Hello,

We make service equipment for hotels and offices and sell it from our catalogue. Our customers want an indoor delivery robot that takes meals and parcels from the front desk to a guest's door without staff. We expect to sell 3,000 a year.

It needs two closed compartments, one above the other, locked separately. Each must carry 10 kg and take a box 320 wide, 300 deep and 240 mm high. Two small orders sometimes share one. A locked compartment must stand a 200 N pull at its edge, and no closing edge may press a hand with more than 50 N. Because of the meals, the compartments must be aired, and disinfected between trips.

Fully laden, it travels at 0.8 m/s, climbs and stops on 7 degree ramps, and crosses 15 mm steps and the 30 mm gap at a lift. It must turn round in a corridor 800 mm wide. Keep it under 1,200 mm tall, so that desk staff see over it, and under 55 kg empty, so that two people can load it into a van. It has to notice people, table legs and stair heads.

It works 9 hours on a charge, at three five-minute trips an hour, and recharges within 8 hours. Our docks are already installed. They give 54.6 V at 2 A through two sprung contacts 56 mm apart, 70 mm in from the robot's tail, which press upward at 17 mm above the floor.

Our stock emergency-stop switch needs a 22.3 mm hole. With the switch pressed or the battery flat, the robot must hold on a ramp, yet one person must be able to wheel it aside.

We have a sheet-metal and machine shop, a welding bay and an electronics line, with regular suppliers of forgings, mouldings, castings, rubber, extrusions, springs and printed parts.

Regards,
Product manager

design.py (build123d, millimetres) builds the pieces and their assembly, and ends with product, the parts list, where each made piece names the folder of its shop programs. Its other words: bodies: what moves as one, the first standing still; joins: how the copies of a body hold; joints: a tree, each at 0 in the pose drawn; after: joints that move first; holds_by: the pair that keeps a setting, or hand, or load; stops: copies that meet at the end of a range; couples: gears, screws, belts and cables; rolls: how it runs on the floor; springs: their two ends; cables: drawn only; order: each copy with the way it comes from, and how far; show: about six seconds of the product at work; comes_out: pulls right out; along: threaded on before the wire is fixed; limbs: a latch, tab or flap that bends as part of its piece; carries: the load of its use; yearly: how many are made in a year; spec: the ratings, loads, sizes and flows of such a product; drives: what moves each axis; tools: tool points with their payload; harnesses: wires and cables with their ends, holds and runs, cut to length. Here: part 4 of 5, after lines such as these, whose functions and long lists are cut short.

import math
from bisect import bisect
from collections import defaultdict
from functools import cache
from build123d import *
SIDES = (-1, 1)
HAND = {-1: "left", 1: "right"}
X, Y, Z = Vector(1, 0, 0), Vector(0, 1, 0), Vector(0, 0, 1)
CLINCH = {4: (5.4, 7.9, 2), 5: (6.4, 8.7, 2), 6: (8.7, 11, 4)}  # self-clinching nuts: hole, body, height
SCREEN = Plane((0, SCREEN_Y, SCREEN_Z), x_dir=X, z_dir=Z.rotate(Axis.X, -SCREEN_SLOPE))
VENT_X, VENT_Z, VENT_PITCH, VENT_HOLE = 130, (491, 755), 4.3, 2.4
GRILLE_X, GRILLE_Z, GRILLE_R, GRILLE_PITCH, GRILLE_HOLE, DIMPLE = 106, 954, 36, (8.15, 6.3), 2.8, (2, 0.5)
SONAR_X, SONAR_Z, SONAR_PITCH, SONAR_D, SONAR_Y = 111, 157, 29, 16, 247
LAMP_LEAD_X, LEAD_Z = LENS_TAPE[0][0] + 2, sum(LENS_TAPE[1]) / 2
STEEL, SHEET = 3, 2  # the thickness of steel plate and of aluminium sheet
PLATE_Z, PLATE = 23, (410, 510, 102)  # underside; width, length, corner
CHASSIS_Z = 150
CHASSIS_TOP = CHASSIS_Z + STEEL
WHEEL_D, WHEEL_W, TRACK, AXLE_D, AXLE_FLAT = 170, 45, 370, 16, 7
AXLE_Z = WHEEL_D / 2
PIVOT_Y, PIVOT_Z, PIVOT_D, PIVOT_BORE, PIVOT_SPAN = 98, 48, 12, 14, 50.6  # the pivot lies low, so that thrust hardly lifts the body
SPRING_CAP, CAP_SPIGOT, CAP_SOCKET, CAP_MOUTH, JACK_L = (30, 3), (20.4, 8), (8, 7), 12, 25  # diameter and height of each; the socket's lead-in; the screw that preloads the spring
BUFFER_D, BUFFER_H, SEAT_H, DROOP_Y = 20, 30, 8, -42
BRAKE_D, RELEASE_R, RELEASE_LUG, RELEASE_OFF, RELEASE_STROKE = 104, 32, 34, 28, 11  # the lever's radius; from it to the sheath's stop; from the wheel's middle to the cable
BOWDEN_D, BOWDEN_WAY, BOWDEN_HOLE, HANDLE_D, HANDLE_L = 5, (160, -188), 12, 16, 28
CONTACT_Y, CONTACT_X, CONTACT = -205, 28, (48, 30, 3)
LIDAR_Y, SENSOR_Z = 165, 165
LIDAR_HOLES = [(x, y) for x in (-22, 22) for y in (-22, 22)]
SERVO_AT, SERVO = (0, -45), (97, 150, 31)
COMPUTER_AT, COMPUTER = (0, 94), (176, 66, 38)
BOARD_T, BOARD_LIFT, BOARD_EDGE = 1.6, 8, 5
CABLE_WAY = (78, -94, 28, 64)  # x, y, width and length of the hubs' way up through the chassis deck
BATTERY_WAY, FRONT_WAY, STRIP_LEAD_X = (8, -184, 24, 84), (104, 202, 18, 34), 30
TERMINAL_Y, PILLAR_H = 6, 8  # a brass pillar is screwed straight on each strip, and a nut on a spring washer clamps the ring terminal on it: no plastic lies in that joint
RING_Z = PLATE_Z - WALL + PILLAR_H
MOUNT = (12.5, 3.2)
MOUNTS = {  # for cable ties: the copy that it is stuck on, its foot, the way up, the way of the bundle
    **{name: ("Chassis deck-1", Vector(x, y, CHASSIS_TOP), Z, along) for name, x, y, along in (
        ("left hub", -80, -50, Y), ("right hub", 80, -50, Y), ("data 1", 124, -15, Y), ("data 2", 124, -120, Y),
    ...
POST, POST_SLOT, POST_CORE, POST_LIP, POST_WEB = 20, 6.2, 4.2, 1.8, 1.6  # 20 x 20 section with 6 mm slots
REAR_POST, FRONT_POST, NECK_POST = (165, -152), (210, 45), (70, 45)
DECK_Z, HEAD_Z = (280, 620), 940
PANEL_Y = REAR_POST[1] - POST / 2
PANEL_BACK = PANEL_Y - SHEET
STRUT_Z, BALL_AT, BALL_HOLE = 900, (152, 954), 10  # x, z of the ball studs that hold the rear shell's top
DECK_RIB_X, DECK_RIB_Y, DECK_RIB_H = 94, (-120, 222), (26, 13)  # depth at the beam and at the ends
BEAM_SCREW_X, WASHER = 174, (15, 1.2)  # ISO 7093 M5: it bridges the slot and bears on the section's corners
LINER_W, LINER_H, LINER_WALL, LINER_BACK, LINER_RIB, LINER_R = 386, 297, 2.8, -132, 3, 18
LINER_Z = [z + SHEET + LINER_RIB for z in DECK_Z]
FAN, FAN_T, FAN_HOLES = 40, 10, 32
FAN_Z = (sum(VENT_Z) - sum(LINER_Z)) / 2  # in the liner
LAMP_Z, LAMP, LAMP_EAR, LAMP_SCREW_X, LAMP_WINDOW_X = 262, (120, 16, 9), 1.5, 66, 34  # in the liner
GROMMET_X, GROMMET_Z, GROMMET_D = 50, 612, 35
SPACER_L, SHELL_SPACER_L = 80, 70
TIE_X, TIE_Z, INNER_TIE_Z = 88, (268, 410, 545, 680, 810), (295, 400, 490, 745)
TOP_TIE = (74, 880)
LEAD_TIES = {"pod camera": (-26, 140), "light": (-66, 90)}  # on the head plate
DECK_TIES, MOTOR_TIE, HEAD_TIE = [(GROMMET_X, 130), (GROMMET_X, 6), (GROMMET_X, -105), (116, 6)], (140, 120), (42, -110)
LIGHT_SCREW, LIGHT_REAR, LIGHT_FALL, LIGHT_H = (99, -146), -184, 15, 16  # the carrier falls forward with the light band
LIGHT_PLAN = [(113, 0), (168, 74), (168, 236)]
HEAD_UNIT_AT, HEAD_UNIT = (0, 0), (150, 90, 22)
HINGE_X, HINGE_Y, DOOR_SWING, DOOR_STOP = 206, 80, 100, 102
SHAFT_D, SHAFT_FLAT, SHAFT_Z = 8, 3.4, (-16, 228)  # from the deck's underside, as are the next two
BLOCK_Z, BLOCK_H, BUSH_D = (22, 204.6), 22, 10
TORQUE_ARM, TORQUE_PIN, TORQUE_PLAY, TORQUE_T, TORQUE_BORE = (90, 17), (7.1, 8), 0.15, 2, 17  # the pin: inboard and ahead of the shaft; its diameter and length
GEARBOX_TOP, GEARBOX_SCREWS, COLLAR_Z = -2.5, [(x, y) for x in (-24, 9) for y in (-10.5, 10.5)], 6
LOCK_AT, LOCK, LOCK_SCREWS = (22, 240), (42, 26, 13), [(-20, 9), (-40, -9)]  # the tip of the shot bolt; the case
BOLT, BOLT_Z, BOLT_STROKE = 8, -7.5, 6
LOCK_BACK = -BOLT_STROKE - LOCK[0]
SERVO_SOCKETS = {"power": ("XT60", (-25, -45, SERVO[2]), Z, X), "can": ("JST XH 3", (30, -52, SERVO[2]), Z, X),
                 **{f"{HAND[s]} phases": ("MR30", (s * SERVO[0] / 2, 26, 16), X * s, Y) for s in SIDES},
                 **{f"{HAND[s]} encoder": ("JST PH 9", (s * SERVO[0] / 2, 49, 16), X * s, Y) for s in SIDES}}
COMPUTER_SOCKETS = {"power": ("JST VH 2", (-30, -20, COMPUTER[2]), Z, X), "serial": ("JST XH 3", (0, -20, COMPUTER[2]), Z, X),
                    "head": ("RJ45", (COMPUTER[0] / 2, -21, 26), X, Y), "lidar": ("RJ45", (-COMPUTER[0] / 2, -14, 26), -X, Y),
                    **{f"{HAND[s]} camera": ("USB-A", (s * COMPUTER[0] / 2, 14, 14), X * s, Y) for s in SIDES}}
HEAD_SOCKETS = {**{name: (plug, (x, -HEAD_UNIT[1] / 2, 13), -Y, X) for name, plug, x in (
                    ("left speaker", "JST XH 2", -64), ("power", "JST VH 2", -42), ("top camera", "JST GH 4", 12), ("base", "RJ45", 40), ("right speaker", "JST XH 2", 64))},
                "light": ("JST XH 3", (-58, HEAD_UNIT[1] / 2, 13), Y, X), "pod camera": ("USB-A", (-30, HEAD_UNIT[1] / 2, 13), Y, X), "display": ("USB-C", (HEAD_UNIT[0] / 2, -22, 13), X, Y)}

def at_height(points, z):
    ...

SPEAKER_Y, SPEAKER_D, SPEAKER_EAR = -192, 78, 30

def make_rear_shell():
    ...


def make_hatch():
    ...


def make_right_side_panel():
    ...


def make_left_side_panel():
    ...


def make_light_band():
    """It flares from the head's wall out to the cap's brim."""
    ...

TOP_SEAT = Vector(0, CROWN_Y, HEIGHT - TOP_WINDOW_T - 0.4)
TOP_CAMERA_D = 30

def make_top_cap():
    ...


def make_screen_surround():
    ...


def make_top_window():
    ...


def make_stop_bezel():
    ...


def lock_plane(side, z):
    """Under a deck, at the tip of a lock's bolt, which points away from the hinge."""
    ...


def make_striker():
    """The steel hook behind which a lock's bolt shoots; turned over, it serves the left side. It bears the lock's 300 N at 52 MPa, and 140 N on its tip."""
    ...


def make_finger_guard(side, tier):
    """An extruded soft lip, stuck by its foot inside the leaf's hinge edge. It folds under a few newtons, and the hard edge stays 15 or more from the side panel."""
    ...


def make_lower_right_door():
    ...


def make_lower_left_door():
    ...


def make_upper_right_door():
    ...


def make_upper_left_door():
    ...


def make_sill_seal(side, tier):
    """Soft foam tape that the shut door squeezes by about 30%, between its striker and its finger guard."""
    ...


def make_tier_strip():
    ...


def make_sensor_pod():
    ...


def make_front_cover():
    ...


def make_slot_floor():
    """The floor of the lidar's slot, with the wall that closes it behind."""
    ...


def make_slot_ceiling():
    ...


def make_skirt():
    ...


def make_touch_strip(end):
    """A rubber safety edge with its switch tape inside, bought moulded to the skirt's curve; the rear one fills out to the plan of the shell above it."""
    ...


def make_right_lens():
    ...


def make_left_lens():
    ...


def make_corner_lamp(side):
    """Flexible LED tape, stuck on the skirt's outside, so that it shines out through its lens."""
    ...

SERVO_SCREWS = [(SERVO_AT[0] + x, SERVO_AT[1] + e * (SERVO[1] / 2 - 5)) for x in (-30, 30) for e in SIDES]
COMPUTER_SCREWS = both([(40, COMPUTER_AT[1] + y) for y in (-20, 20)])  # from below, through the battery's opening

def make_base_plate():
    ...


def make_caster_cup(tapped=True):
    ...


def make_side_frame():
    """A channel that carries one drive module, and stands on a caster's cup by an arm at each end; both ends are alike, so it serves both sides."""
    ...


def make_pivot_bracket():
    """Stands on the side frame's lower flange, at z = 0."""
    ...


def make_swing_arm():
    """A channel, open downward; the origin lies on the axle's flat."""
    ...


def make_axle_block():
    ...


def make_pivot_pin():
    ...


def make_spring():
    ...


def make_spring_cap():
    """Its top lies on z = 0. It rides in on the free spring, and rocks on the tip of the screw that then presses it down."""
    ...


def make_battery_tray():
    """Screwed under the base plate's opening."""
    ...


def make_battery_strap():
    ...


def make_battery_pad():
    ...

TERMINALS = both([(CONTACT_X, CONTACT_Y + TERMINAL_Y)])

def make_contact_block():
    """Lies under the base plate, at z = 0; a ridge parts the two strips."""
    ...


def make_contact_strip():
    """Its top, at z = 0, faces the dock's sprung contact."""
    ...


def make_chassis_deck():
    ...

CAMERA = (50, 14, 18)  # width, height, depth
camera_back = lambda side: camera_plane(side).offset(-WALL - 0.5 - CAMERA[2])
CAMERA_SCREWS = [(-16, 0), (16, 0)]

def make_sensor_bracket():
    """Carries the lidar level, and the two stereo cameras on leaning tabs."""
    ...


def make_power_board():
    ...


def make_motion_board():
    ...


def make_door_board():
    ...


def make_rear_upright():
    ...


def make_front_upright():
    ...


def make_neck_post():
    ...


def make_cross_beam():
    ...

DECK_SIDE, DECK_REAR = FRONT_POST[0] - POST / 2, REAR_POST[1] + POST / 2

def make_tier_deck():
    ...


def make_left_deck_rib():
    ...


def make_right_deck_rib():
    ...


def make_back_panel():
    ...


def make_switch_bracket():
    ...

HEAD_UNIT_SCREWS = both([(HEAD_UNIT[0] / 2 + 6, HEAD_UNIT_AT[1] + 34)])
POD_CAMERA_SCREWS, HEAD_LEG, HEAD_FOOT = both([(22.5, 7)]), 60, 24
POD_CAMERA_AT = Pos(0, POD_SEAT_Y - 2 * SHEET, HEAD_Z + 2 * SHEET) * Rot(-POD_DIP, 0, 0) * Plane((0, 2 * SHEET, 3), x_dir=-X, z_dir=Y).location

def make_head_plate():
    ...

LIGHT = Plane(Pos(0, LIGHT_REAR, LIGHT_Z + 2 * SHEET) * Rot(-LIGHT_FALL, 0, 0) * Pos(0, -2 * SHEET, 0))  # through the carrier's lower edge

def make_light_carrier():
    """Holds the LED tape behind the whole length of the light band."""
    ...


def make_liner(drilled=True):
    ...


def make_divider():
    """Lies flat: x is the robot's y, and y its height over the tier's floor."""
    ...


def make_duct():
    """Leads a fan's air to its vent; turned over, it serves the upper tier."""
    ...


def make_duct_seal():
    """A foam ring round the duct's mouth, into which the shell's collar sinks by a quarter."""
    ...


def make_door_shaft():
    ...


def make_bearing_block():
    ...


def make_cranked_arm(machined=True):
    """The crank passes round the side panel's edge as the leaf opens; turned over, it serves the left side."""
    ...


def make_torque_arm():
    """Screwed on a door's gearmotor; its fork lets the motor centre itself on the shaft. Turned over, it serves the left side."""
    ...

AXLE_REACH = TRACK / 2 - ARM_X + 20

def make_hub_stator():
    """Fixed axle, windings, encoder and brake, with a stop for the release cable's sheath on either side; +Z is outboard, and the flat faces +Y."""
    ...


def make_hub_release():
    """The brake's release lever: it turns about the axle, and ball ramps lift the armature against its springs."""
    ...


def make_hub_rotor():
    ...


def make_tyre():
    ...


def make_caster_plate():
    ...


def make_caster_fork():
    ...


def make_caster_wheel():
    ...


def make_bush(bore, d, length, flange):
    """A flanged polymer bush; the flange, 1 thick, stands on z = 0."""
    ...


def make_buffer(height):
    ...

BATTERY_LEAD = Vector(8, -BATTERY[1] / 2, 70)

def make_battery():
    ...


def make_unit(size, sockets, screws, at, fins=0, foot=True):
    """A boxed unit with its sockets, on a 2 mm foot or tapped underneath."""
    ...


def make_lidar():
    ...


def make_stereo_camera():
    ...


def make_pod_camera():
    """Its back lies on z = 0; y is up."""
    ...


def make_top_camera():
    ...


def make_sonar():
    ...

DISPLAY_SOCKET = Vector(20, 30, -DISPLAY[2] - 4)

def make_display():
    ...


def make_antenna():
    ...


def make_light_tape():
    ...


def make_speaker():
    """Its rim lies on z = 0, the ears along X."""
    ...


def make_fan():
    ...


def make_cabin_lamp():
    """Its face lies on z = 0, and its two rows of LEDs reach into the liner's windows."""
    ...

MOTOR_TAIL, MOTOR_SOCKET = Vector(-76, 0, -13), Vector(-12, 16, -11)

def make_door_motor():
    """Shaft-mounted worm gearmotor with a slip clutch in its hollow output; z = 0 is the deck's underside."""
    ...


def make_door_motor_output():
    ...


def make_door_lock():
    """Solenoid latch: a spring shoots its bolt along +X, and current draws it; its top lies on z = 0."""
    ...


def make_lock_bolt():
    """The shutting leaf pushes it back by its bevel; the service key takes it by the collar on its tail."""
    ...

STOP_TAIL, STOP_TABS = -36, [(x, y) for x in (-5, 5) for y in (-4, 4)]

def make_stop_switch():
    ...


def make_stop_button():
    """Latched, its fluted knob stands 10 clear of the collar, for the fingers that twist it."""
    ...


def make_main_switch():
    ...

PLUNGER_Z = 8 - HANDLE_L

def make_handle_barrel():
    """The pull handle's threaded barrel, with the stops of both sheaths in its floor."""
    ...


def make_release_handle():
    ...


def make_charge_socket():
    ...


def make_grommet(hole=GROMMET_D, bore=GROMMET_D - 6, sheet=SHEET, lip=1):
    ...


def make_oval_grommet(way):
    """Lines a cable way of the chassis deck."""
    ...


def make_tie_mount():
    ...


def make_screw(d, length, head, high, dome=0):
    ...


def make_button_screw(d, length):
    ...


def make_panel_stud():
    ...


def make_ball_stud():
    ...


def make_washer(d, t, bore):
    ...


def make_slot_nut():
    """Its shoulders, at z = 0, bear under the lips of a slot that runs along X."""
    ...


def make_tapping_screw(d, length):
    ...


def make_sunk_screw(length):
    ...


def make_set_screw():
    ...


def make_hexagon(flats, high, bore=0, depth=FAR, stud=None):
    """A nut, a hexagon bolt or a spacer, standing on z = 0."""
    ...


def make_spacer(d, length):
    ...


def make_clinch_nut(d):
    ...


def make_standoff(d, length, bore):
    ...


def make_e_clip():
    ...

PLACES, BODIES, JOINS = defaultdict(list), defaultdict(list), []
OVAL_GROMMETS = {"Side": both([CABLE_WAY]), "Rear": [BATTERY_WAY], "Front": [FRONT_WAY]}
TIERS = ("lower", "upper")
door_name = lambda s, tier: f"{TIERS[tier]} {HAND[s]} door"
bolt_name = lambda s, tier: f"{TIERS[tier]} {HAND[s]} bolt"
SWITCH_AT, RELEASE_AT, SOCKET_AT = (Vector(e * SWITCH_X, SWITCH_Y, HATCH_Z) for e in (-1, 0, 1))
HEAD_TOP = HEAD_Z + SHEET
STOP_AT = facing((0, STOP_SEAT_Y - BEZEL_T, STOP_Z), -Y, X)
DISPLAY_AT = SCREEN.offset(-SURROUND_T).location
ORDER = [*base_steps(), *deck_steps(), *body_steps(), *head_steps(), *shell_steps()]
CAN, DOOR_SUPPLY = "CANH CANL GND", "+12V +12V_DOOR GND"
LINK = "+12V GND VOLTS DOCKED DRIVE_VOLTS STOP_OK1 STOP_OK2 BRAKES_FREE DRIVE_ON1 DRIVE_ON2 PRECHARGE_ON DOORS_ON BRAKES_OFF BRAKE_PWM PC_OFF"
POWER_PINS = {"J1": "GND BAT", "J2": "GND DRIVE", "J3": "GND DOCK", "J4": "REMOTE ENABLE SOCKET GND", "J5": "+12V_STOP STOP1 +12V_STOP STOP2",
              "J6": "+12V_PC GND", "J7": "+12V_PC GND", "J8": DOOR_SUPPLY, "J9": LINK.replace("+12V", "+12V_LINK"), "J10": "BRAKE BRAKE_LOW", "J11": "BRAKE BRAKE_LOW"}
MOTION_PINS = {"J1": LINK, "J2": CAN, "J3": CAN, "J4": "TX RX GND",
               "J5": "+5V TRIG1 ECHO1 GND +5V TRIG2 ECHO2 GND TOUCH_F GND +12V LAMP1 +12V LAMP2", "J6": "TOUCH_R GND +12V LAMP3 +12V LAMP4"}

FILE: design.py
DOOR_PINS = {"J1": DOOR_SUPPLY, "J2": CAN, **{f"J{k + 2}": f"M{k}A M{k}B +3V3 GND A{k} B{k} OPEN{k} SHUT{k} +12V_LOCK{k} LOCK{k}" for k in range(1, 5)},
             **{f"J{k + 6}": f"+12V_AIR FANS{k} +12V_AIR FANS{k} +12V_AIR UV{k}" for k in (1, 2)}}
PINS = {"Power board-1": POWER_PINS, "Motion board-1": MOTION_PINS, "Door board-1": DOOR_PINS}
COLOURS = ("yellow", "green", "blue", "white", "orange", "brown", "violet", "grey")


def board_end(board, ref, **more):
    return {"board": f"{board} board-1", "ref": ref, **more}


def end(on, by, at, out, row=X, **more):
    return {"on": on, "by": by, "at": list(at), "out": list(out), "row": list(row), **more}


def unit_end(unit, name, **more):
    sockets, at = {"Servo drive": (SERVO_SOCKETS, (*SERVO_AT, CHASSIS_TOP)), "Navigation computer": (COMPUTER_SOCKETS, (*COMPUTER_AT, CHASSIS_TOP)),
                   "Screen computer": (HEAD_SOCKETS, (*HEAD_UNIT_AT, HEAD_TOP))}[unit]
    plug, mouth, out, row = sockets[name]
    return end(f"{unit}-1", plug, Vector(at) + Vector(mouth), out, row, **more)


def tie(on, at, along, **more):
    return {"tie": on, "at": list(at), "along": list(along), **more}


def mount_tie(name, d, **more):
    _, at, up, along = MOUNTS[name]
    return tie(f"Tie mount-{list(MOUNTS).index(name) + 1}", at + up * (MOUNT[1] + d / 2), along, **more)


def breakout(at, along):
    return {"at": list(at), "along": list(along)}


def harness(name, after, ends, runs, links=(), holds=None, cables=()):
    """links: (from, its first pin, to, how many pins, wire, amps); the nets are those of the board's socket, or follow as a string."""
    wires = []
    for start, first, finish, count, size, amps, *nets in links:
        nets = (nets[0] if nets else PINS[ends[start]["board"]][ends[start]["ref"]]).split()
        for k, net in enumerate(nets[first - 1:first - 1 + count]):
            colour = "black" if net == "GND" else "red" if net in ("BAT", "DRIVE", "DOCK", "SOCKET") or net[0] == "+" else COLOURS[k % 8]
            wires.append([net, f"{start}.{first + k}", f"{finish}.{k + 1}", f"{size} {colour}", amps])
    return {"name": name, "after": after, "ends": ends, "holds": holds or {}, "runs": runs, "wires": wires, "cables": list(cables)}


def run(*via, cover=None):
    return {"via": [list(p) if isinstance(p, (tuple, Vector)) else p for p in via], **({"cover": cover} if cover else {})}


def cable(kind, d, amps, start="a", finish="b"):
    return {"kind": kind, "d": d, "from": start, "to": finish, "amps": amps}


def hub_harness(k, s):
    """Leaves the axle's end, and rises through the deck in a loop that follows the suspension."""
    x, nets = s * CABLE_WAY[0], "U V W +5V GND A B HALL1 HALL2 HALL3 NTC NTC_RETURN BRAKE BRAKE_LOW"
    lead = end(f"Hub stator-{k}", "lead", (s * (TRACK / 2 - AXLE_REACH), 0, AXLE_Z), -X * s, Y, pitch=0.6)
    brake = run("t", 100, (x, -28, 175), (x - s * 18, -40, 190), "m", 125 + 20 * s, (s * 54, -115, 190), "brake", cover="twisted")
    return harness(f"{HAND[s].title()} hub", "Power board-1",
                   {"hub": lead, "phases": unit_end("Servo drive", f"{HAND[s]} phases"), "encoder": unit_end("Servo drive", f"{HAND[s]} encoder"),
                    "brake": board_end("Power", f"J{k + 9}", keyed="not at all: both brake sockets are wired alike")},
                   [run("hub", 240, (x + s * 10, -10, 85), (x, -40, 86), (x, -85, 94), (x, -112, 128), (x, -88, 158), "t", cover="braid"), run("t", 45, "phases"), run("t", 75, "encoder"), brake],
                   [("hub", 1, "phases", 3, "AWG16 silicone", 8, nets), ("hub", 4, "encoder", 9, "AWG26 flex", 0.1, nets), ("hub", 13, "brake", 2, "AWG24 flex", 0.6, nets)],
                   {"t": mount_tie(f"{HAND[s]} hub", 8), "m": mount_tie(f"{HAND[s]} brake", 3)})


def skirt_ends(e):
    """The leads of the touch strip and of the two corner lamps at one end of the skirt."""
    k = 1 + (e > 0)
    lamp = lambda s: end(f"{HAND[-s * e].title()} corner lamp-{k}", "lead", (s * LAMP_LEAD_X, e * 261.7, LEAD_Z), -Y * e, Z, pitch=1.5)
    return {"strip": end(f"{('Rear', 'Front')[e > 0]} touch strip-1", "lead", (STRIP_LEAD_X, e * 269.1, LEAD_Z + 1), -Y * e, pitch=1.5), "left": lamp(-1), "right": lamp(1)}


def skirt_runs(e):
    return [run("strip", 38, "y"), run("left", 195, (-115, e * 250, 78), (-60, e * 252, 82), "y"), run("right", 132, "y")]


def base_harnesses():
    stud = lambda s, k: end(f"Terminal screw-{k}", "ring M3", (*TERMINALS[k - 1], RING_Z), X * s, Z)
    sonar = lambda k, s: end(f"Ultrasonic sensor-{k}", "lead", (s * SONAR_X, SONAR_Y - 6, SONAR_Z + 3), -Y, pitch=1.5)
    camera = lambda k, s: end(f"Stereo camera-{k}", "lead", camera_back(s).from_local_coords((-s * CAMERA[0] / 2, 0, 6)), camera_back(s).x_dir * -s, camera_back(s).z_dir)
    return [
        # the pack's own lead is not tied, as it comes out with the pack
        harness("Battery lead", "Power board-1", {"a": board_end("Power", "J1", keyed="by its length, which reaches no other socket"), "b": end("Battery-1", "lead", BATTERY_LEAD + (0, -4, PLATE_Z), -Y, pitch=4)},
                [run("a", 184, (-3, -180, 212), (10, -178, 190), (9, -172, 140), "b")], [("a", 1, "b", 2, "AWG14 silicone", 12)]),
        harness("Dock", "Power board-1", {"a": board_end("Power", "J3"), "minus": stud(-1, 1), "plus": stud(1, 2)},
                [run("a", 145, (-3, -206, 198), (8, -206, 180), (8, -206, 140), "y", cover="twisted"), run("y", 95, "minus"), run("y", 90, "plus")],
                [("a", 1, "minus", 1, "AWG20", 2), ("a", 2, "plus", 1, "AWG20", 2)], {"y": breakout((4, CONTACT_Y, 85), -Z)}),
        harness("Drive supply", "Power board-1", {"a": board_end("Power", "J2", keyed="female, where the battery's is male"), "b": unit_end("Servo drive", "power")},
                [run("a", 80, "b")], [("a", 1, "b", 2, "AWG14 silicone", 8.4)]),
        harness("Drive CAN", "Motion board-1", {"a": board_end("Motion", "J2"), "b": unit_end("Servo drive", "can")},
                [run("a", 85, "b", cover="twisted")], [("a", 1, "b", 3, "AWG24", 0.1)]),
        harness("Board link", "Motion board-1", {"a": board_end("Power", "J9", keyed="not at all: it is wired pin to pin, and works either way round"), "b": board_end("Motion", "J1")}, [run("a", 100, "b")], [("a", 1, "b", len(LINK.split()), "AWG26", 0.3, "+12V_LINK>" + LINK)]),
        harness("Computer supply", "Power board-1", {"a": board_end("Power", "J6"), "b": unit_end("Navigation computer", "power")},
                [run("a", 148, "m", 120, "t", 55, "b", cover="twisted")], [("a", 1, "b", 2, "AWG20", 1.7)], {"m": mount_tie("supply", 3.5), "t": mount_tie("left neck", 3.5)}),
        harness("Computer link", "Motion board-1", {"a": board_end("Motion", "J4"), "b": unit_end("Navigation computer", "serial")},
                [run("a", 125, (50, -120, 198), "m", 116, "t", 85, "b", cover="twisted")], [("a", 1, "b", 3, "AWG24", 0.1)], {"m": mount_tie("link", 3), "t": mount_tie("right neck", 3)}),
        *(hub_harness(k, s) for k, s in enumerate(SIDES, 1)),
        harness("Lidar", "@sensors", {"a": unit_end("Navigation computer", "lidar"), "b": end("Lidar-1", "lead", (-30, LIDAR_Y - 10, 194), -X, Y)},
                [run("a", 130, (-140, 108, 182), (-123, 141, 165), "t", 82, "b")], holds={"t": mount_tie("lidar", 4)}, cables=[cable("Cat6 slim, 12 V on the spare pairs", 4, 0.2)]),
        *(harness(f"{HAND[s].title()} camera", "@sensors", {"a": unit_end("Navigation computer", f"{HAND[s]} camera"), "b": camera(k, s)},
                  [run("a", 149, (s * 142, 148, 171), "b")], cables=[cable("USB cable", 3.5, 0.3)]) for k, s in enumerate(SIDES, 1)),
        harness("Rear", "Motion board-1", {"a": board_end("Motion", "J6"), **skirt_ends(-1)},
                [run("a", 150, (85, -235, 188), (60, -252, 152), "y", cover="tape"), *skirt_runs(-1)],
                [("a", 1, "strip", 2, "AWG26", 0.01), ("a", 3, "left", 2, "AWG26", 0.05), ("a", 5, "right", 2, "AWG26", 0.05)], {"y": breakout((STRIP_LEAD_X, -250, 100), -Z)})]


def front_harnesses():
    """The trunk is tied on the chassis deck. A plug pair parts it from the skirt, and two loose loops let the front cover come 130 forward, where a hand unplugs its sonars."""
    sonar = lambda k, s: end(f"Ultrasonic sensor-{k}", "JST PH 4", (s * SONAR_X, SONAR_Y - 6, SONAR_Z + 3), -Y, keyed="by its side")
    half = lambda mate, out: {"by": "Micro-Fit 2x3", "mates": mate, "at": [60, 240, 120], "out": list(out), "row": list(Z)}
    nets = " ".join(MOTION_PINS["J5"].split()[8:])
    return [
        harness("Front", "Motion board-1", {"a": board_end("Motion", "J5"), "sonar1": sonar(1, -1), "sonar2": sonar(2, 1), "skirt": half("Front skirt.plug", X)},
                [run("a", 90, "t1", 133, "t2", 145, "t3", cover="tape"), run("t3", 120, (*FRONT_WAY[:2], CHASSIS_Z + 1), (98, 228, 124), "skirt", cover="tape"),
                 run("t3", 130, (98, 190, 161), (50, 201, 159), "t4", 270, (-85, 196, 159), (-155, 172, 159), (-172, 192, 159), (-125, 212, 159), "sonar1", cover="twisted"),
                 run("t3", 220, (124, 188, 166), (150, 158, 163), (184, 164, 161), (174, 196, 160), (125, 214, 160), "sonar2", cover="twisted")],
                [("a", 1, "sonar1", 4, "AWG26", 0.02), ("a", 5, "sonar2", 4, "AWG26", 0.02), ("a", 9, "skirt", 6, "AWG26", 0.05)],
                {**{f"t{k}": mount_tie(f"front {k}", 5) for k in (1, 2, 3)}, "t4": mount_tie("front 4", 2.4)}),
        harness("Front skirt", "Motion board-1", {"plug": half("Front.skirt", -X), **skirt_ends(1)}, [run("plug", 38, "y"), *skirt_runs(1)],
                [("plug", first, name, 2, "AWG26", 0.05, nets) for first, name in ((1, "strip"), (3, "left"), (5, "right"))], {"y": breakout((STRIP_LEAD_X, 245, 98), -Z)})]


def trunk_harnesses():
    """Power goes up the left side of the back panel, and data up the right."""
    column = lambda s: {f"t{k}": tie("Back panel-1", (s * TIE_X, PANEL_BACK - 3.4, z), Z) for k, z in enumerate(TIE_Z, 1)}
    head = lambda s: {"t6": tie("Back panel-1", (s * TOP_TIE[0], PANEL_BACK - 3.4, TOP_TIE[1]), Z),
                      "h": tie("Head plate-1", (s * HEAD_TIE[0], HEAD_TIE[1], HEAD_TOP + 2.6), Y)}
    climb = lambda s: ("t2", 138, "t3", 138, "t4", 133, "t5", 74, "t6", 108, (s * 50, -146, 932), "h")
    tabs = {str(k): list((STOP_AT * Pos(x, y, STOP_TAIL)).position) for k, (x, y) in enumerate(STOP_TABS, 1)}
    return [
        harness("Panel", "@switches", {"a": board_end("Power", "J4"), "switch": end("Main switch-1", "spade 4.8", SWITCH_AT + Y * 17.1, Y, pitch=7),
                                       "socket": end("Charge socket-1", "solder", SOCKET_AT + Y * 13, Y, pitch=4)},
                [run("a", 135, "y", cover="sleeve"), run("y", 64, "switch"), run("y", 80, "socket")],
                [("a", 1, "switch", 2, "AWG20", 0.01), ("a", 3, "socket", 2, "AWG20", 2)], {"y": breakout((-10, -198, 295), Z)}),
        harness("Power trunk", "@head", {"head": board_end("Power", "J7"), "doors": board_end("Power", "J8"), "stop": board_end("Power", "J5"), "door board": board_end("Door", "J1"),
                                         "computer": unit_end("Screen computer", "power"), "button": end("Stop switch-1", "spade 2.8", STOP_AT.position - Y * STOP_TAIL, Y, pins=tabs, after="@rear shell")},
                [run("head", 60, "y"), run("doors", 55, "y"), run("stop", 65, "y"), run("y", 50, "t1", 145, *climb(-1), cover="braid"),
                 run("t2", 110, (-80, -200, 455), "door board"), run("h", 65, "computer"), run("h", 250, (-30, -75, 972), (-22, -35, 990), (-8, -60, 1012), (-4, -120, 1000), "button", cover="sleeve")],
                [("head", 1, "computer", 2, "AWG20", 2), ("doors", 1, "door board", 3, "AWG20", 2), ("stop", 1, "button", 4, "AWG22", 0.15)],
                {"y": breakout((-98, -158, 224), Z), **column(-1), **head(-1)}),
        harness("Data trunk", "@head", {"a": unit_end("Navigation computer", "head", after="Navigation computer-1"), "b": unit_end("Screen computer", "base"),
                                        "can": board_end("Motion", "J3"), "door board": board_end("Door", "J2")},
                [run("a", 107, (128, 55, 174), "m1", 107, "m2", 149, (118, -160, 186), "t1"), run("can", 108, "t1", cover="twisted"), run("t1", 145, *climb(1)), run("h", 46, "b"),
                 run("t2", 105, (80, -196, 455), "door board", cover="twisted")],
                [("can", 1, "door board", 3, "AWG24", 0.1)], {**column(1), **head(1), **{f"m{k}": mount_tie(f"data {k}", 4) for k in (1, 2)}}, [cable("Cat6 slim", 4, 0.1)])]


def fan_plug(s, tier, way, mates, **more):
    """The inline pair on a fan's lead, which comes out with the fan through the back panel."""
    return {"by": "JST SM 2", "mates": mates, "at": [s * (VENT_X - 52), PANEL_Y + 12, LINER_Z[tier] + FAN_Z + 8 - 16 * tier], "out": list(X * s * way), "row": list(Z), **more}


def fan_harness(k, s, tier):
    lead = end(f"Fan-{k + 2 * tier}", "lead", (s * (VENT_X - FAN / 2), DECK_REAR - FAN_T / 2, LINER_Z[tier] + FAN_Z + 32 * tier - 16), -X * s, Y, pitch=1.2)
    return harness(f"{TIERS[tier].title()} {HAND[s]} fan", f"Fan-{k + 2 * tier}", {"fan": lead, "plug": fan_plug(s, tier, 1, f"{HAND[s].title()} cabin.{TIERS[tier]} fan")},
                   [run("fan", 40, "plug")], [("fan", 1, "plug", 2, "AWG26", 0.1, f"+12V_AIR FANS{k}")])


def deck_wiring(k, s, tier):
    """Ends, holds, runs and links of one door's motor and lock, which are tied under their deck while it lies aside."""
    z, number, lock, under = DECK_Z[tier], k + 2 * tier, lock_plane(s, DECK_Z[tier] + BOLT_Z), DECK_Z[tier] - POST - 3
    socket = Vector(s * (HINGE_X + MOTOR_SOCKET.X), HINGE_Y + MOTOR_SOCKET.Y, z + MOTOR_SOCKET.Z)
    ends = {"plug": board_end("Door", f"J{2 * k + tier + 1}", keyed="by the housing's colour"),
            "motor": end(f"Door motor-{number}", "JST PH 8", socket, Y, after=f"Door shaft-{number}"),
            "lock": end(f"Door lock-{number}", "JST PH 2", lock.from_local_coords((LOCK_BACK + 8, s * LOCK[1] / 2)), lock.y_dir * s, lock.x_dir, after=f"Door lock-{number}")}
    holds = {f"d{i}": tie(f"Tier deck-{tier + 1}", (s * u, v, z - 2), Y, after=f"Door lock-{number}") for i, (u, v) in enumerate(DECK_TIES, 1)}
    holds["d5"] = tie(f"Tier deck-{tier + 1}", (s * MOTOR_TIE[0], MOTOR_TIE[1], z - 2), X, after=f"Door lock-{number}")
    runs = [run("motor", 75, "d5", 148, (s * 112, 112, z - 11), (s * 103, 75, z - 17), (s * 110, FRONT_POST[1], under), "d4", 145, (s * DECK_RIB_X, -45, z - 18), "d3", cover="sleeve"),
            run("lock", 80, "d1", 140, (s * GROMMET_X, FRONT_POST[1], under), "d2", 113, "d3", cover="twisted")]
    return ends, holds, runs, [("plug", 1, "motor", 8, "AWG26", 0.35), ("plug", 9, "lock", 2, "AWG26", 0.35)]


def upper_deck_harness(k, s):
    """It comes down with its deck, tied to nothing else; its plug is then passed through the back panel's grommet to a socket of its own."""
    (ends, holds, runs, links), x = deck_wiring(k, s, 1), s * (GROMMET_X - 7)
    tail = run("d3", 145, (x, PANEL_Y + 12, GROMMET_Z), (x, PANEL_BACK - 14, GROMMET_Z), "plug", cover="sleeve")
    return harness(f"Upper {HAND[s]} deck", "Door board-1", ends, [*runs, tail], links, holds)

def cabin_harness(k, s):
    """One side's lower door, two fans and one lamp, each on a plug: under the lower deck, up behind the liners, and through a grommet to the door board."""
    (ends, holds, runs, links), x = deck_wiring(k, s, 0), s * GROMMET_X
    ends |= {f"{name} fan": fan_plug(s, tier, -1, f"{name.title()} {HAND[s]} fan.plug", after=f"Fan-{k + 2 * tier}") for tier, name in enumerate(TIERS)}
    ends["air"] = board_end("Door", f"J{k + 6}", keyed="by its side")
    ends["lamp"] = end(f"Cabin lamp-{k}", "JST PH 2", (s * 30, LINER_BACK - 5, LINER_Z[k - 1] + LAMP_Z - s * LAMP[1] / 2), -Z * s, after="@back panel")
    holds |= {f"t{i}": tie("Back panel-1", (x, PANEL_Y + 2.4, z), Z, after="@back panel") for i, z in enumerate(INNER_TIE_Z, 1)}
    holds |= {"in": breakout((x, PANEL_Y + 12, GROMMET_Z), -Y), "out": breakout((x, PANEL_BACK - 14, GROMMET_Z), -Y)}
    runs += [run("d3", 72, (x, -145, 275), "t1", 107, "t2", 92, "t3", 136, (x, -146, 570), (x, -137, 600), "in", 27, "out", cover="tape"),
             run("lower fan", 45, "t3"), run("upper fan", 55, "t4", 146, (x, -146, 655), (x, -138, 625), "in"),
             run("lamp", 145, "t4") if s > 0 else run("lamp", 75, "in"), run("out", 70, "plug"), run("out", 85, "air")]
    links += [("air", 2 * i + 1, name, 2, "AWG26", 0.13) for i, name in enumerate(("lower fan", "upper fan", "lamp"))]
    return harness(f"{HAND[s].title()} cabin", "Door board-1", ends, runs, links, holds)


def head_harnesses():
    """The leads of the top camera and the display are left free, so that the cap can be lifted to unplug them;
    those of the speakers and the stop button let the rear shell come 130 back, where a hand pulls their terminals off."""
    socket = lambda name: unit_end("Screen computer", name)
    tied = lambda name: {"t": tie("Head plate-1", (*LEAD_TIES[name], HEAD_TOP + 2), Y)}
    return [
        *(harness(f"{HAND[s].title()} speaker", "@rear shell", {"a": socket(f"{HAND[s]} speaker"), "b": end(f"Speaker-{k}", "spade 2.8", (s * (GRILLE_X - 8), SPEAKER_Y + 24, GRILLE_Z + 4), Y, pitch=8)},
                  [run("a", 280, (s * 76, -80, 975), (s * 110, -45, 995), (s * 135, -60, 975), (s * 115, -105, 960), "b", cover="twisted")], [("a", 1, "b", 2, "AWG24", 1.1, "VOICE+ VOICE-")]) for k, s in enumerate(SIDES, 1)),
        harness("Light tape", "@head", {"a": socket("light"), "b": end("Light tape-1", "lead", LIGHT.from_local_coords((-LIGHT_PLAN[2][0] - 1, LIGHT_PLAN[2][1], LIGHT_H / 2)), LIGHT.y_dir, LIGHT.z_dir, pitch=1.5)},
                [run("a", 48, "t", 150, (-90, 110, 950), (-150, 80, 962), "b", cover="twisted")], [("a", 1, "b", 3, "AWG26", 0.25, "+12V_PC DATA GND")], tied("light")),
        harness("Pod camera", "@head", {"a": socket("pod camera"), "b": end("Pod camera-1", "lead", (POD_CAMERA_AT * Pos(0, 4)).position, -Plane(POD_CAMERA_AT).z_dir)},
                [run("a", 75, "t", 104, "b")], holds=tied("pod camera"), cables=[cable("USB cable", 3.5, 0.4)]),
        harness("Top camera", "@cap", {"a": socket("top camera"), "b": end("Top camera-1", "lead", TOP_SEAT + (0, TOP_CAMERA_D / 2, -15), Y, pitch=1.2)},
                [run("a", 175, (22, -80, 990), "b", cover="twisted")], [("a", 1, "b", 4, "AWG28", 0.2, "+5V D- D+ GND")]),
        harness("Display", "@cap", {"a": socket("display"), "b": end("Display-1", "USB-C", (DISPLAY_AT * Pos(DISPLAY_SOCKET)).position, X, SCREEN.y_dir)},
                [run("a", 230, (135, 25, 965), (105, 78, 990), "b")], cables=[cable("USB cable", 3.5, 1)])]


HARNESSES = [*base_harnesses(), *front_harnesses(), *(side(k, s) for side in (cabin_harness, upper_deck_harness) for k, s in enumerate(SIDES, 1)),
             *(fan_harness(k, s, tier) for k, s in enumerate(SIDES, 1) for tier in (0, 1)), *trunk_harnesses(), *head_harnesses()]


def release_cable(s):
    """A Bowden cable from a hub's lever, back through its sheath's stop, up through the chassis deck and round into the handle's barrel."""
    x, z = s * (TRACK / 2 - RELEASE_OFF), AXLE_Z + RELEASE_R
    way = [(f"{HAND[s]} release", (x, -4, z), -Y), (f"{HAND[s]} arm", (x, -RELEASE_LUG, z), -Y), ("chassis", (x - s * 8, -140, z - 3), -Y),
           ("chassis", (s * BOWDEN_WAY[0], BOWDEN_WAY[1], CHASSIS_TOP), Z), ("chassis", (s * 84, -190, 240), Vector(-s, 0, 0.4)), ("chassis", (s * 4, -174, 304), Z),
           ("chassis", RELEASE_AT + (s * 3, HANDLE_L, 0), -Y), ("release handle", RELEASE_AT + (s * 3, 3 - PLUNGER_Z, 0), -Y)]
    return {"d": BOWDEN_D, "finish": "black plastic", "through": [[body, list(at), list(along)] for body, at, along in way]}


def copies(piece, shape):
    return [place * shape for place in PLACES[piece]]


if __name__ == "__main__":
    assembly = Compound(children=[
        *copies("Base plate", make_base_plate()),  # Base plate
        *copies("Caster cup", make_caster_cup()),  # Caster cup
        *copies("Side frame", make_side_frame()),  # Side frame
        *copies("Pivot bracket", make_pivot_bracket()),  # Pivot bracket
        *copies("Swing arm", make_swing_arm()),  # Swing arm
        *copies("Axle block", make_axle_block()),  # Axle block
        *copies("Pivot pin", make_pivot_pin()),  # Pivot pin
        *copies("Spring", make_spring()),  # Spring
        *copies("Spring cap", make_spring_cap()),  # Spring cap
        *copies("Battery tray", make_battery_tray()),  # Battery tray
        *copies("Battery pad", make_battery_pad()),  # Battery pad
        *copies("Battery strap", make_battery_strap()),  # Battery strap
        *copies("Contact block", make_contact_block()),  # Contact block
        *copies("Contact strip", make_contact_strip()),  # Contact strip
        *copies("Skirt", make_skirt()),  # Skirt
        *copies("Left lens", make_left_lens()),  # Left lens
        *copies("Right lens", make_right_lens()),  # Right lens
        *copies("Chassis deck", make_chassis_deck()),  # Chassis deck
        *copies("Sensor bracket", make_sensor_bracket()),  # Sensor bracket
        *copies("Power board", make_power_board()),  # Power board
        *copies("Motion board", make_motion_board()),  # Motion board
        *copies("Door board", make_door_board()),  # Door board
        *copies("Rear upright", make_rear_upright()),  # Rear upright
        *copies("Front upright", make_front_upright()),  # Front upright
        *copies("Neck post", make_neck_post()),  # Neck post
        *copies("Cross beam", make_cross_beam()),  # Cross beam
        *copies("Tier deck", make_tier_deck()),  # Tier deck
        *copies("Left deck rib", make_left_deck_rib()),  # Left deck rib
        *copies("Right deck rib", make_right_deck_rib()),  # Right deck rib
        *copies("Back panel", make_back_panel()),  # Back panel
        *copies("Switch bracket", make_switch_bracket()),  # Switch bracket
        *copies("Head plate", make_head_plate()),  # Head plate
        *copies("Light carrier", make_light_carrier()),  # Light carrier
        *copies("Liner", make_liner()),  # Liner
        *copies("Divider", make_divider()),  # Divider
        *copies("Duct", make_duct()),  # Duct
        *copies("Door shaft", make_door_shaft()),  # Door shaft
        *copies("Bearing block", make_bearing_block()),  # Bearing block
        *copies("Cranked arm", make_cranked_arm()),  # Cranked arm
        *copies("Torque arm", make_torque_arm()),  # Torque arm
        *copies("Striker", make_striker()),  # Striker
        *copies("Lower left door", make_lower_left_door()),  # Lower left door
        *copies("Lower right door", make_lower_right_door()),  # Lower right door
        *copies("Upper left door", make_upper_left_door()),  # Upper left door
        *copies("Upper right door", make_upper_right_door()),  # Upper right door
        *copies("Tier strip", make_tier_strip()),  # Tier strip
        *copies("Front cover", make_front_cover()),  # Front cover
        *copies("Slot floor", make_slot_floor()),  # Slot floor
        *copies("Slot ceiling", make_slot_ceiling()),  # Slot ceiling
        *copies("Left side panel", make_left_side_panel()),  # Left side panel
        *copies("Right side panel", make_right_side_panel()),  # Right side panel
        *copies("Rear shell", make_rear_shell()),  # Rear shell
        *copies("Hatch", make_hatch()),  # Hatch
        *copies("Stop bezel", make_stop_bezel()),  # Stop bezel
        *copies("Light band", make_light_band()),  # Light band
        *copies("Top cap", make_top_cap()),  # Top cap
        *copies("Top window", make_top_window()),  # Top window
        *copies("Screen surround", make_screen_surround()),  # Screen surround
        *copies("Sensor pod", make_sensor_pod()),  # Sensor pod
        *copies("Hub stator", make_hub_stator()),  # Hub stator
        *copies("Hub release", make_hub_release()),  # Hub release
        *copies("Hub rotor", make_hub_rotor()),  # Hub rotor
        *copies("Tyre", make_tyre()),  # Tyre
        *copies("Caster plate", make_caster_plate()),  # Caster plate
        *copies("Caster fork", make_caster_fork()),  # Caster fork
        *copies("Caster wheel", make_caster_wheel()),  # Caster wheel
        *copies("Buffer", make_buffer(BUFFER_H)),  # Buffer
        *copies("Spring seat", make_buffer(SEAT_H)),  # Spring seat
        *copies("Battery", make_battery()),  # Battery
        *copies("Lidar", make_lidar()),  # Lidar
        *copies("Stereo camera", make_stereo_camera()),  # Stereo camera
        *copies("Pod camera", make_pod_camera()),  # Pod camera
        *copies("Top camera", make_top_camera()),  # Top camera
        *copies("Display", make_display()),  # Display
        *copies("Antenna", make_antenna()),  # Antenna
        *copies("Light tape", make_light_tape()),  # Light tape
        *copies("Speaker", make_speaker()),  # Speaker
        *copies("Fan", make_fan()),  # Fan
        *copies("Cabin lamp", make_cabin_lamp()),  # Cabin lamp
        *copies("Door motor", make_door_motor()),  # Door motor
        *copies("Door motor output", make_door_motor_output()),  # Door motor output
        *copies("Door lock", make_door_lock()),  # Door lock
        *copies("Lock bolt", make_lock_bolt()),  # Lock bolt
        *copies("Stop switch", make_stop_switch()),  # Stop switch
        *copies("Stop button", make_stop_button()),  # Stop button
        *copies("Main switch", make_main_switch()),  # Main switch
        *copies("Handle barrel", make_handle_barrel()),  # Handle barrel
        *copies("Release handle", make_release_handle()),  # Release handle
        *copies("Charge socket", make_charge_socket()),  # Charge socket
        *copies("Grommet", make_grommet()),  # Grommet
        *copies("Tie mount", make_tie_mount()),  # Tie mount
        *copies("Lower left sill seal", make_sill_seal(-1, 0)),  # Lower left sill seal
        *copies("Lower right sill seal", make_sill_seal(1, 0)),  # Lower right sill seal
        *copies("Upper left sill seal", make_sill_seal(-1, 1)),  # Upper left sill seal
        *copies("Upper right sill seal", make_sill_seal(1, 1)),  # Upper right sill seal
        *copies("Lower left finger guard", make_finger_guard(-1, 0)),  # Lower left finger guard
        *copies("Lower right finger guard", make_finger_guard(1, 0)),  # Lower right finger guard
        *copies("Upper left finger guard", make_finger_guard(-1, 1)),  # Upper left finger guard
        *copies("Upper right finger guard", make_finger_guard(1, 1)),  # Upper right finger guard
        *copies("Duct seal", make_duct_seal()),  # Duct seal
        *copies("Ultrasonic sensor", make_sonar()),  # Ultrasonic sensor
        *copies("Rear touch strip", make_touch_strip(-1)),  # Rear touch strip
        *copies("Front touch strip", make_touch_strip(1)),  # Front touch strip
        *copies("Left corner lamp", make_corner_lamp(-1)),  # Left corner lamp
        *copies("Right corner lamp", make_corner_lamp(1)),  # Right corner lamp
        *copies("Servo drive", make_unit((SERVO[0], SERVO[1] - 20, SERVO[2]), SERVO_SOCKETS, SERVO_SCREWS, SERVO_AT, 8)),  # Servo drive
        *copies("Navigation computer", make_unit(COMPUTER, COMPUTER_SOCKETS, COMPUTER_SCREWS, COMPUTER_AT, 16, foot=False)),  # Navigation computer
        *copies("Screen computer", make_unit(HEAD_UNIT, HEAD_SOCKETS, HEAD_UNIT_SCREWS, HEAD_UNIT_AT, 12)),  # Screen computer
        *copies("Pivot bush", make_bush(PIVOT_D, PIVOT_BORE, 7, 20)),  # Pivot bush
        *copies("Door bush", make_bush(SHAFT_D, BUSH_D, 10, 15)),  # Door bush
        *copies("Stop nut", make_hexagon(27, 5, 22)),  # Stop nut
        *copies("Screw M3x6", make_button_screw(3, 6)),  # Screw M3x6
        *copies("Screw M4x6", make_button_screw(4, 6)),  # Screw M4x6
        *copies("Screw M4x8", make_button_screw(4, 8)),  # Screw M4x8
        *copies("Screw M5x8", make_button_screw(5, 8)),  # Screw M5x8
        *copies("Screw M5x10", make_button_screw(5, 10)),  # Screw M5x10
        *copies("Screw M5x12", make_button_screw(5, 12)),  # Screw M5x12
        *copies("Screw M5x16", make_button_screw(5, 16)),  # Screw M5x16
        *copies("Screw M5x30", make_button_screw(5, 30)),  # Screw M5x30
        *copies("Screw M5x35", make_button_screw(5, 35)),  # Screw M5x35
        *copies("Screw M6x12", make_button_screw(6, 12)),  # Screw M6x12
        *copies("Shell screw M4x8", make_button_screw(4, 8)),  # Shell screw M4x8
        *copies("Cap screw M6x16", make_screw(6, 16, 10, 6)),  # Cap screw M6x16
        *copies("Cap screw M6x25", make_screw(6, JACK_L, 10, 6)),  # Cap screw M6x25
        *copies("Sunk screw M3x12", make_sunk_screw(12)),  # Sunk screw M3x12
        *copies("Terminal screw", make_sunk_screw(16)),  # Terminal screw
        *copies("Terminal pillar", make_hexagon(5.5, PILLAR_H, 3)),  # Terminal pillar
        *copies("Cap screw M4x10", make_screw(4, 10, 7, 4)),  # Cap screw M4x10
        *copies("Set screw M5x8", make_set_screw()),  # Set screw M5x8
        *copies("Tapping screw 2.9x9.5", make_tapping_screw(2.9, 9.5)),  # Tapping screw 2.9x9.5
        *copies("Tapping screw 2.9x19", make_tapping_screw(2.9, 19)),  # Tapping screw 2.9x19
        *copies("Tapping screw 3.5x13", make_tapping_screw(3.5, 13)),  # Tapping screw 3.5x13
        *copies("Tapping screw 3.5x16", make_tapping_screw(3.5, 16)),  # Tapping screw 3.5x16
        *copies("Tapping screw 4.2x32", make_tapping_screw(4.2, 32)),  # Tapping screw 4.2x32
        *copies("Panel stud", make_panel_stud()),  # Panel stud
        *copies("Ball stud", make_ball_stud()),  # Ball stud
        *copies("Washer M5", make_washer(*WASHER, 5.3)),  # Washer M5
        *copies("Washer M3", make_washer(9, 0.8, 3.2)),  # Washer M3
        *copies("Spring washer M3", make_washer(7, 0.6, 3.2)),  # Spring washer M3
        *copies("Slot nut", make_slot_nut()),  # Slot nut
        *copies("Spacer M3x8", make_spacer(3, 8)),  # Spacer M3x8
        *copies("Spacer M4x12", make_spacer(4, 12)),  # Spacer M4x12
        *copies("Spacer M4x60", make_spacer(4, 60)),  # Spacer M4x60
        *copies("Spacer M4x70", make_spacer(4, SHELL_SPACER_L)),  # Spacer M4x70
        *copies("Spacer M4x80", make_spacer(4, 80)),  # Spacer M4x80
        *copies("Droop bolt", make_hexagon(10, 4, stud=(6, 25))),  # Droop bolt
        *copies("Nut M6", make_hexagon(10, 5.2, 6)),  # Nut M6
        *copies("Nut M3", make_hexagon(5.5, 2.4, 3)),  # Nut M3
        *copies("Nut M12x1", make_hexagon(15, 3, 12)),  # Nut M12x1
        *copies("Nut M16x1", make_hexagon(19, 3, HANDLE_D)),  # Nut M16x1
        *copies("Clinch nut M4", make_clinch_nut(4)),  # Clinch nut M4
        *copies("Clinch nut M5", make_clinch_nut(5)),  # Clinch nut M5
        *copies("Clinch nut M6", make_clinch_nut(6)),  # Clinch nut M6
        *copies("Peg grommet", make_grommet(BALL_HOLE, 5)),  # Peg grommet
        *copies("Bowden grommet", make_grommet(BOWDEN_HOLE, BOWDEN_D + 3, STEEL)),  # Bowden grommet
        *copies("Side grommet", make_oval_grommet(CABLE_WAY)),  # Side grommet
        *copies("Rear grommet", make_oval_grommet(BATTERY_WAY)),  # Rear grommet
        *copies("Front grommet", make_oval_grommet(FRONT_WAY)),  # Front grommet
        *copies("Standoff M3x10", make_standoff(4.2, BOARD_LIFT + SHEET, 3)),  # Standoff M3x10
        *copies("Standoff M4x8", make_standoff(*TORQUE_PIN, 4)),  # Standoff M4x8
        *copies("E-clip", make_e_clip()),  # E-clip
    ])


# ================================================================ the product


def made(names, material, finish):
    return {name: {"folder": name.lower().replace(" ", "_"), "material": material, "finish": finish} for name in names}


def bought(name, finish, grams, material=None, threads=()):
    return {"bought": name, "finish": finish, "grams": grams, **({"material": material} if material else {}), **({"threads": list(threads)} if threads else {})}


def thread(d, pitch, at, depth, male=False, way=Z):
    start = Vector(at)
    return {"male": male, "d": d, "pitch": pitch, "from": list(start), "to": list(start + way * depth)}


def spacer(d, length):
    pitch = {3: 0.5, 4: 0.7}[d]
    return bought(f"hexagon spacer M{d} x {length}, male-female", "zinc steel", round(0.02 * d * d * length, 1), "steel", [thread(d, pitch, (0, 0, 0), -5, True), thread(d, pitch, (0, 0, length), -2 * d)])


WHITE, BLACK = "#f2f3f5 plastic", "#17181b plastic"
HUB = "brushless servo hub motor 6.5 inch, 48 V 200 W, 6 N m rated, 15 N m peak, 1024-line encoder, Hall sensors, thermistor, built-in spring-applied brake 8 N m, 12 V 7 W, with cable release lever"
CASTER = "plate caster 75 mm, ball-race swivel, polyurethane tread, 50 kg"
HANDLE = "pull handle M16 x 1 for two Bowden cables, non-locking, 11 mm stroke"
DOOR_MOTOR = "worm gear motor 12 V 4 W, 290:1, self-locking, shaft-mounted, 8 mm D-bore, with four M3 holes, 5 N m slip clutch, Hall encoder and two end switches"
DOOR_LOCK = "solenoid latch 12 V 4 W, 6 mm stroke, sprung bevelled bolt, locked without current, holds 300 N"
STOP = "emergency stop 22 mm, two NC contacts 5 A, latching, twist to release"
SCREEN_COMPUTER = "Android screen computer 12 V 12 W, with amplifier, Wi-Fi, 4G and LoRa radios and their stub antennas"
DOORS = [(k + 1, s, tier) for k, (tier, s) in enumerate((tier, s) for tier in (0, 1) for s in SIDES)]
swing = lambda tier, angle: {door_name(s, tier): angle for s in SIDES}
draw = lambda tier, stroke: {bolt_name(s, tier): stroke for s in SIDES}

product = {
    "name": "Keenon Butlerbot W3 indoor delivery robot",
    "yearly": 3000,
    "pieces": {
        **made(["Rear shell", "Left side panel", "Right side panel", "Top cap", "Hatch", "Front cover", "Slot floor", "Slot ceiling",
                "Lower left door", "Lower right door", "Upper left door", "Upper right door"], "ABS", WHITE),
        **made(["Skirt", "Tier strip", "Sensor pod", "Duct"], "ABS", BLACK),
        **made(["Liner", "Divider"], "ABS", "#c9ccd1 plastic"),
        **made(["Screen surround"], "PC", "#0b0b0d plastic"),
        **made(["Light band", "Stop bezel"], "PC", "#9c9fbe plastic"),
        **made(["Left lens", "Right lens"], "PC", "#10267a plastic"),
        **made(["Top window"], "acrylic", "#3a3430 plastic"),
        **made(["Contact block"], "PA6", BLACK),
        **made(["Battery pad"], "foam", "black foam"),
        **made(["Base plate", "Chassis deck", "Side frame"], "mild steel S235", "black paint"),
        **made(["Swing arm", "Pivot bracket", "Battery tray", "Torque arm", "Striker"], "mild steel S235", "zinc steel"),
        **made(["Pivot pin", "Spring cap"], "free-cutting steel 11SMnPb30", "zinc steel"),
        **made(["Door shaft"], "stainless steel 303", "stainless steel"),
        **made(["Spring"], "spring steel", "blackened steel"),
        **made(["Contact strip"], "brass C260", "nickel"),
        **made(["Tier deck", "Left deck rib", "Right deck rib", "Back panel", "Head plate", "Light carrier", "Switch bracket", "Sensor bracket", "Battery strap"], "aluminium 5052-H32", "aluminium"),
        **made(["Rear upright", "Front upright", "Neck post", "Cross beam", "Bearing block", "Axle block"], "aluminium 6063-T6", "aluminium"),
        **made(["Caster cup", "Cranked arm"], "aluminium A380", "aluminium"),
        **made(["Power board", "Motion board", "Door board"], "FR4", "green plastic"),
        "Hub stator": bought(HUB, "steel", 1900),
        "Hub release": bought(HUB, "zinc steel", 15),
        "Hub rotor": bought(HUB, "aluminium", 1050),
        "Tyre": bought(HUB, "black rubber", 400, "rubber"),
        "Caster plate": bought(CASTER, "zinc steel", 110),
        "Caster fork": bought(CASTER, "zinc steel", 125),
        "Caster wheel": bought(CASTER, "dark grey plastic", 110),
        "Door motor": bought(DOOR_MOTOR, "zinc steel", 175, threads=[thread(3, 0.5, p, -6) for p in at_height(GEARBOX_SCREWS, GEARBOX_TOP)]),
        "Door motor output": bought(DOOR_MOTOR, "steel", 28, threads=[thread(5, 0.8, (SHAFT_FLAT, 0, COLLAR_Z), 8 - SHAFT_FLAT, way=X)]),
        "Door lock": bought(DOOR_LOCK, "zinc steel", 45, threads=[thread(3, 0.5, p, -6) for p in LOCK_SCREWS]),
        "Lock bolt": bought(DOOR_LOCK, "steel", 13),
        "Battery": bought("lithium-ion battery 48 V 12 Ah, 13S, with protection board and thermistor", "#2456a8 plastic", 4500),
        "Servo drive": bought("two-channel servo drive 48 V, 15 A a channel, 30 A peak, CANopen", "black paint", 420),
        "Navigation computer": bought("fanless navigation computer 12 V 15 W", "dark grey paint", 650, threads=[thread(4, 0.7, Vector(p) - Vector(COMPUTER_AT), 8) for p in COMPUTER_SCREWS]),
        "Screen computer": bought(SCREEN_COMPUTER, "dark grey paint", 300),
        "Antenna": bought(SCREEN_COMPUTER, BLACK, 7),
        "Display": bought("touch display 11.6 inch, 1920 x 1080, USB-C, 5 W", "#1d46c4 plastic", 430),
        "Lidar": bought("lidar sensor 270 degrees, 20 m, 12 V 2 W, Ethernet", BLACK, 170, threads=[thread(3, 0.5, p, 6) for p in LIDAR_HOLES]),
        "Stereo camera": bought("stereo depth camera 0.1 to 1.5 m, USB, 5 V 1.5 W", BLACK, 30, threads=[thread(3, 0.5, p, 6) for p in CAMERA_SCREWS]),
        "Pod camera": bought("colour and depth camera 87 x 58 degrees, 0.3 to 4 m, USB, 5 V 2 W", "#0b0b0d plastic", 75, threads=[thread(3, 0.5, p, 6) for p in POD_CAMERA_SCREWS]),
        "Top camera": bought("infrared label camera, USB, 5 V 1 W", BLACK, 20),
        "Ultrasonic sensor": bought("ultrasonic range sensor 40 kHz, two 16 mm transducers, 5 V, with JST PH socket", "#3b3b3d plastic", 12),
        "Front touch strip": bought("safety edge 50 x 5, front, pressure-sensitive switch with 8k2 end resistor, self-adhesive", "#1c1f26 rubber", 160, "rubber"),
        "Rear touch strip": bought("safety edge 36 high, rear, pressure-sensitive switch with 8k2 end resistor, self-adhesive", "#1c1f26 rubber", 170, "rubber"),
        "Left corner lamp": bought("LED tape 12 V 0.5 W, self-adhesive, lead at the right", "white plastic", 3),
        "Right corner lamp": bought("LED tape 12 V 0.5 W, self-adhesive, lead at the left", "white plastic", 3),
        "Light tape": bought("addressable LED tape 10 wide, 730 long, 12 V 3 W, self-adhesive", "white plastic", 20),
        "Cabin lamp": bought("ultraviolet LED lamp 12 V 1.5 W, with two screw ears", "white plastic", 20),
        "Speaker": bought("loudspeaker 78 mm, 4 ohm 5 W", BLACK, 130),
        "Fan": bought("fan 40 x 40 x 10, 12 V 1 W", BLACK, 15),
        "Stop switch": bought(STOP, "#e8912a plastic", 35, threads=[thread(22, 1, (0, 0, 0), -14, True)]),
        "Stop button": bought(STOP, "#b3182c plastic", 8),
        "Stop nut": bought("panel nut M22 x 1", BLACK, 3, threads=[thread(22, 1, (0, 0, 0), 5)]),
        "Main switch": {"bought": "SWITCH rocker"},
        "Handle barrel": bought(HANDLE, "nickel", 30, "brass", [thread(HANDLE_D, 1, (0, 0, 0), -HANDLE_L, True)]),
        "Release handle": bought(HANDLE, "zinc steel", 30, "steel"),
        "Charge socket": bought("GX12 panel socket, 2 pins, 125 V 5 A", "nickel", 8, threads=[thread(12, 1, (0, 0, 0), -8, True)]),
        "Pivot bush": bought("flanged polymer bush 12 x 14 x 7", "dark grey plastic", 1, "acetal (POM)"),
        "Door bush": bought("flanged polymer bush 8 x 10 x 10", "dark grey plastic", 0.5, "acetal (POM)"),
        **{name: bought(f"rubber buffer {BUFFER_D} x {height} with M6 x 10 stud", "black rubber", grams, "rubber", [thread(6, 1, (0, 0, 0), -10, True)])
           for name, height, grams in (("Buffer", BUFFER_H, 18), ("Spring seat", SEAT_H, 9))},
        "Duct seal": bought("closed-cell foam ring 52 x 36 x 8", "black foam", 1, "foam"),
        **{f"{TIERS[tier].title()} {HAND[s]} sill seal": bought("open-cell foam tape 6 x 3, 3 kPa, self-adhesive, 230 long", "black foam", 0.7, "foam") for _, s, tier in DOORS},
        **{f"{TIERS[tier].title()} {HAND[s]} finger guard": bought(f"finger guard lip profile 23 x 4, white EPDM 60 Shore A, self-adhesive, {(325, 355)[tier]} long", "#f2f3f5 rubber", 14, "rubber") for _, s, tier in DOORS},
        "Tie mount": bought("cable tie mount 12.5 x 12.5, self-adhesive", "white plastic", 0.4, "PA6"),
        "Grommet": bought("rubber grommet for a 35 mm hole", "black rubber", 3, "rubber"),
        "Peg grommet": bought("rubber grommet for a 10 mm hole", "black rubber", 0.5, "rubber"),
        "Bowden grommet": bought("rubber grommet for a 12 mm hole", "black rubber", 0.7, "rubber"),
        "Panel stud": bought("washer-head screw for plastics 2.9 x 6.5, washer 9", "zinc steel", 0.9, "steel", [thread(2.9, -1.1, (0, 0, 0), -6.5, True)]),
        "Ball stud": bought("ball stud 6.8 with thread-forming shank 3.5 x 9", "zinc steel", 3.5, "steel", [thread(3.5, -1.3, (0, 0, 0), -9, True)]),
        "Washer M5": bought("large washer ISO 7093 M5", "zinc steel", 1.5, "steel"),
        "Washer M3": bought("large washer ISO 7093 M3", "zinc steel", 0.4, "steel"),
        "Spring washer M3": bought("conical spring washer DIN 6796 M3", "zinc steel", 0.2, "spring steel"),
        "Terminal screw": bought("countersunk brass screw M3 x 16", "nickel", 1.1, "brass", [thread(3, 0.5, (0, 0, -2), -14, True)]),
        "Terminal pillar": bought("hexagon brass spacer nut M3 x 8, tapped through", "nickel", 1.3, "brass", [thread(3, 0.5, (0, 0, 0), PILLAR_H)]),
        "Slot nut": bought("T-slot nut M4 for a 6 mm slot", "zinc steel", 2, "steel", [thread(4, 0.7, (0, 0, -3), 4.3)]),
        **{f"{name} grommet": bought("oval rubber grommet for a {} x {} slot".format(*ways[0][2:]), "black rubber", 3, "rubber") for name, ways in OVAL_GROMMETS.items()},
        **{name: {"bought": "ISO7380 " + name.split()[-1]} for name in PLACES if name.startswith("Screw M")},
        **{name: {"bought": "TAPPING " + name.split()[-1]} for name in PLACES if name.startswith("Tapping")},
        **{f"Spacer M{d}x{length}": spacer(d, length) for d, length in ((3, 8), (4, 12), (4, 60), (4, SHELL_SPACER_L), (4, SPACER_L))},
        "Shell screw M4x8": {"bought": "ISO7380 M4x8", "finish": "blackened steel"},
        "Cap screw M6x16": {"bought": "ISO4762 M6x16"},
        "Cap screw M6x25": {"bought": "ISO4762 M6x25"},
        "Sunk screw M3x12": {"bought": "ISO10642 M3x12"},
        "Cap screw M4x10": {"bought": "ISO4762 M4x10"},
        "Set screw M5x8": {"bought": "ISO4026 M5x8"},
        "Droop bolt": {"bought": "ISO4017 M6x25"},
        "Nut M6": {"bought": "ISO4032 M6"},
        "Nut M3": {"bought": "ISO4032 M3"},
        "Nut M12x1": bought("panel nut M12 x 1", "nickel", 2, "brass", [thread(12, 1, (0, 0, 0), 3)]),
        "Nut M16x1": bought("panel nut M16 x 1", "nickel", 3, "brass", [thread(HANDLE_D, 1, (0, 0, 0), 3)]),
        **{f"Clinch nut M{d}": {"bought": f"CLINCH M{d}"} for d in CLINCH},
        "Standoff M3x10": {"bought": "STANDOFF M3x10"},
        "Standoff M4x8": {"bought": "STANDOFF M4x8"},
        "E-clip": {"bought": "DIN6799 9"},
    },
    "bodies": {"chassis": ["Base plate-1"], **BODIES},
    "joins": JOINS,
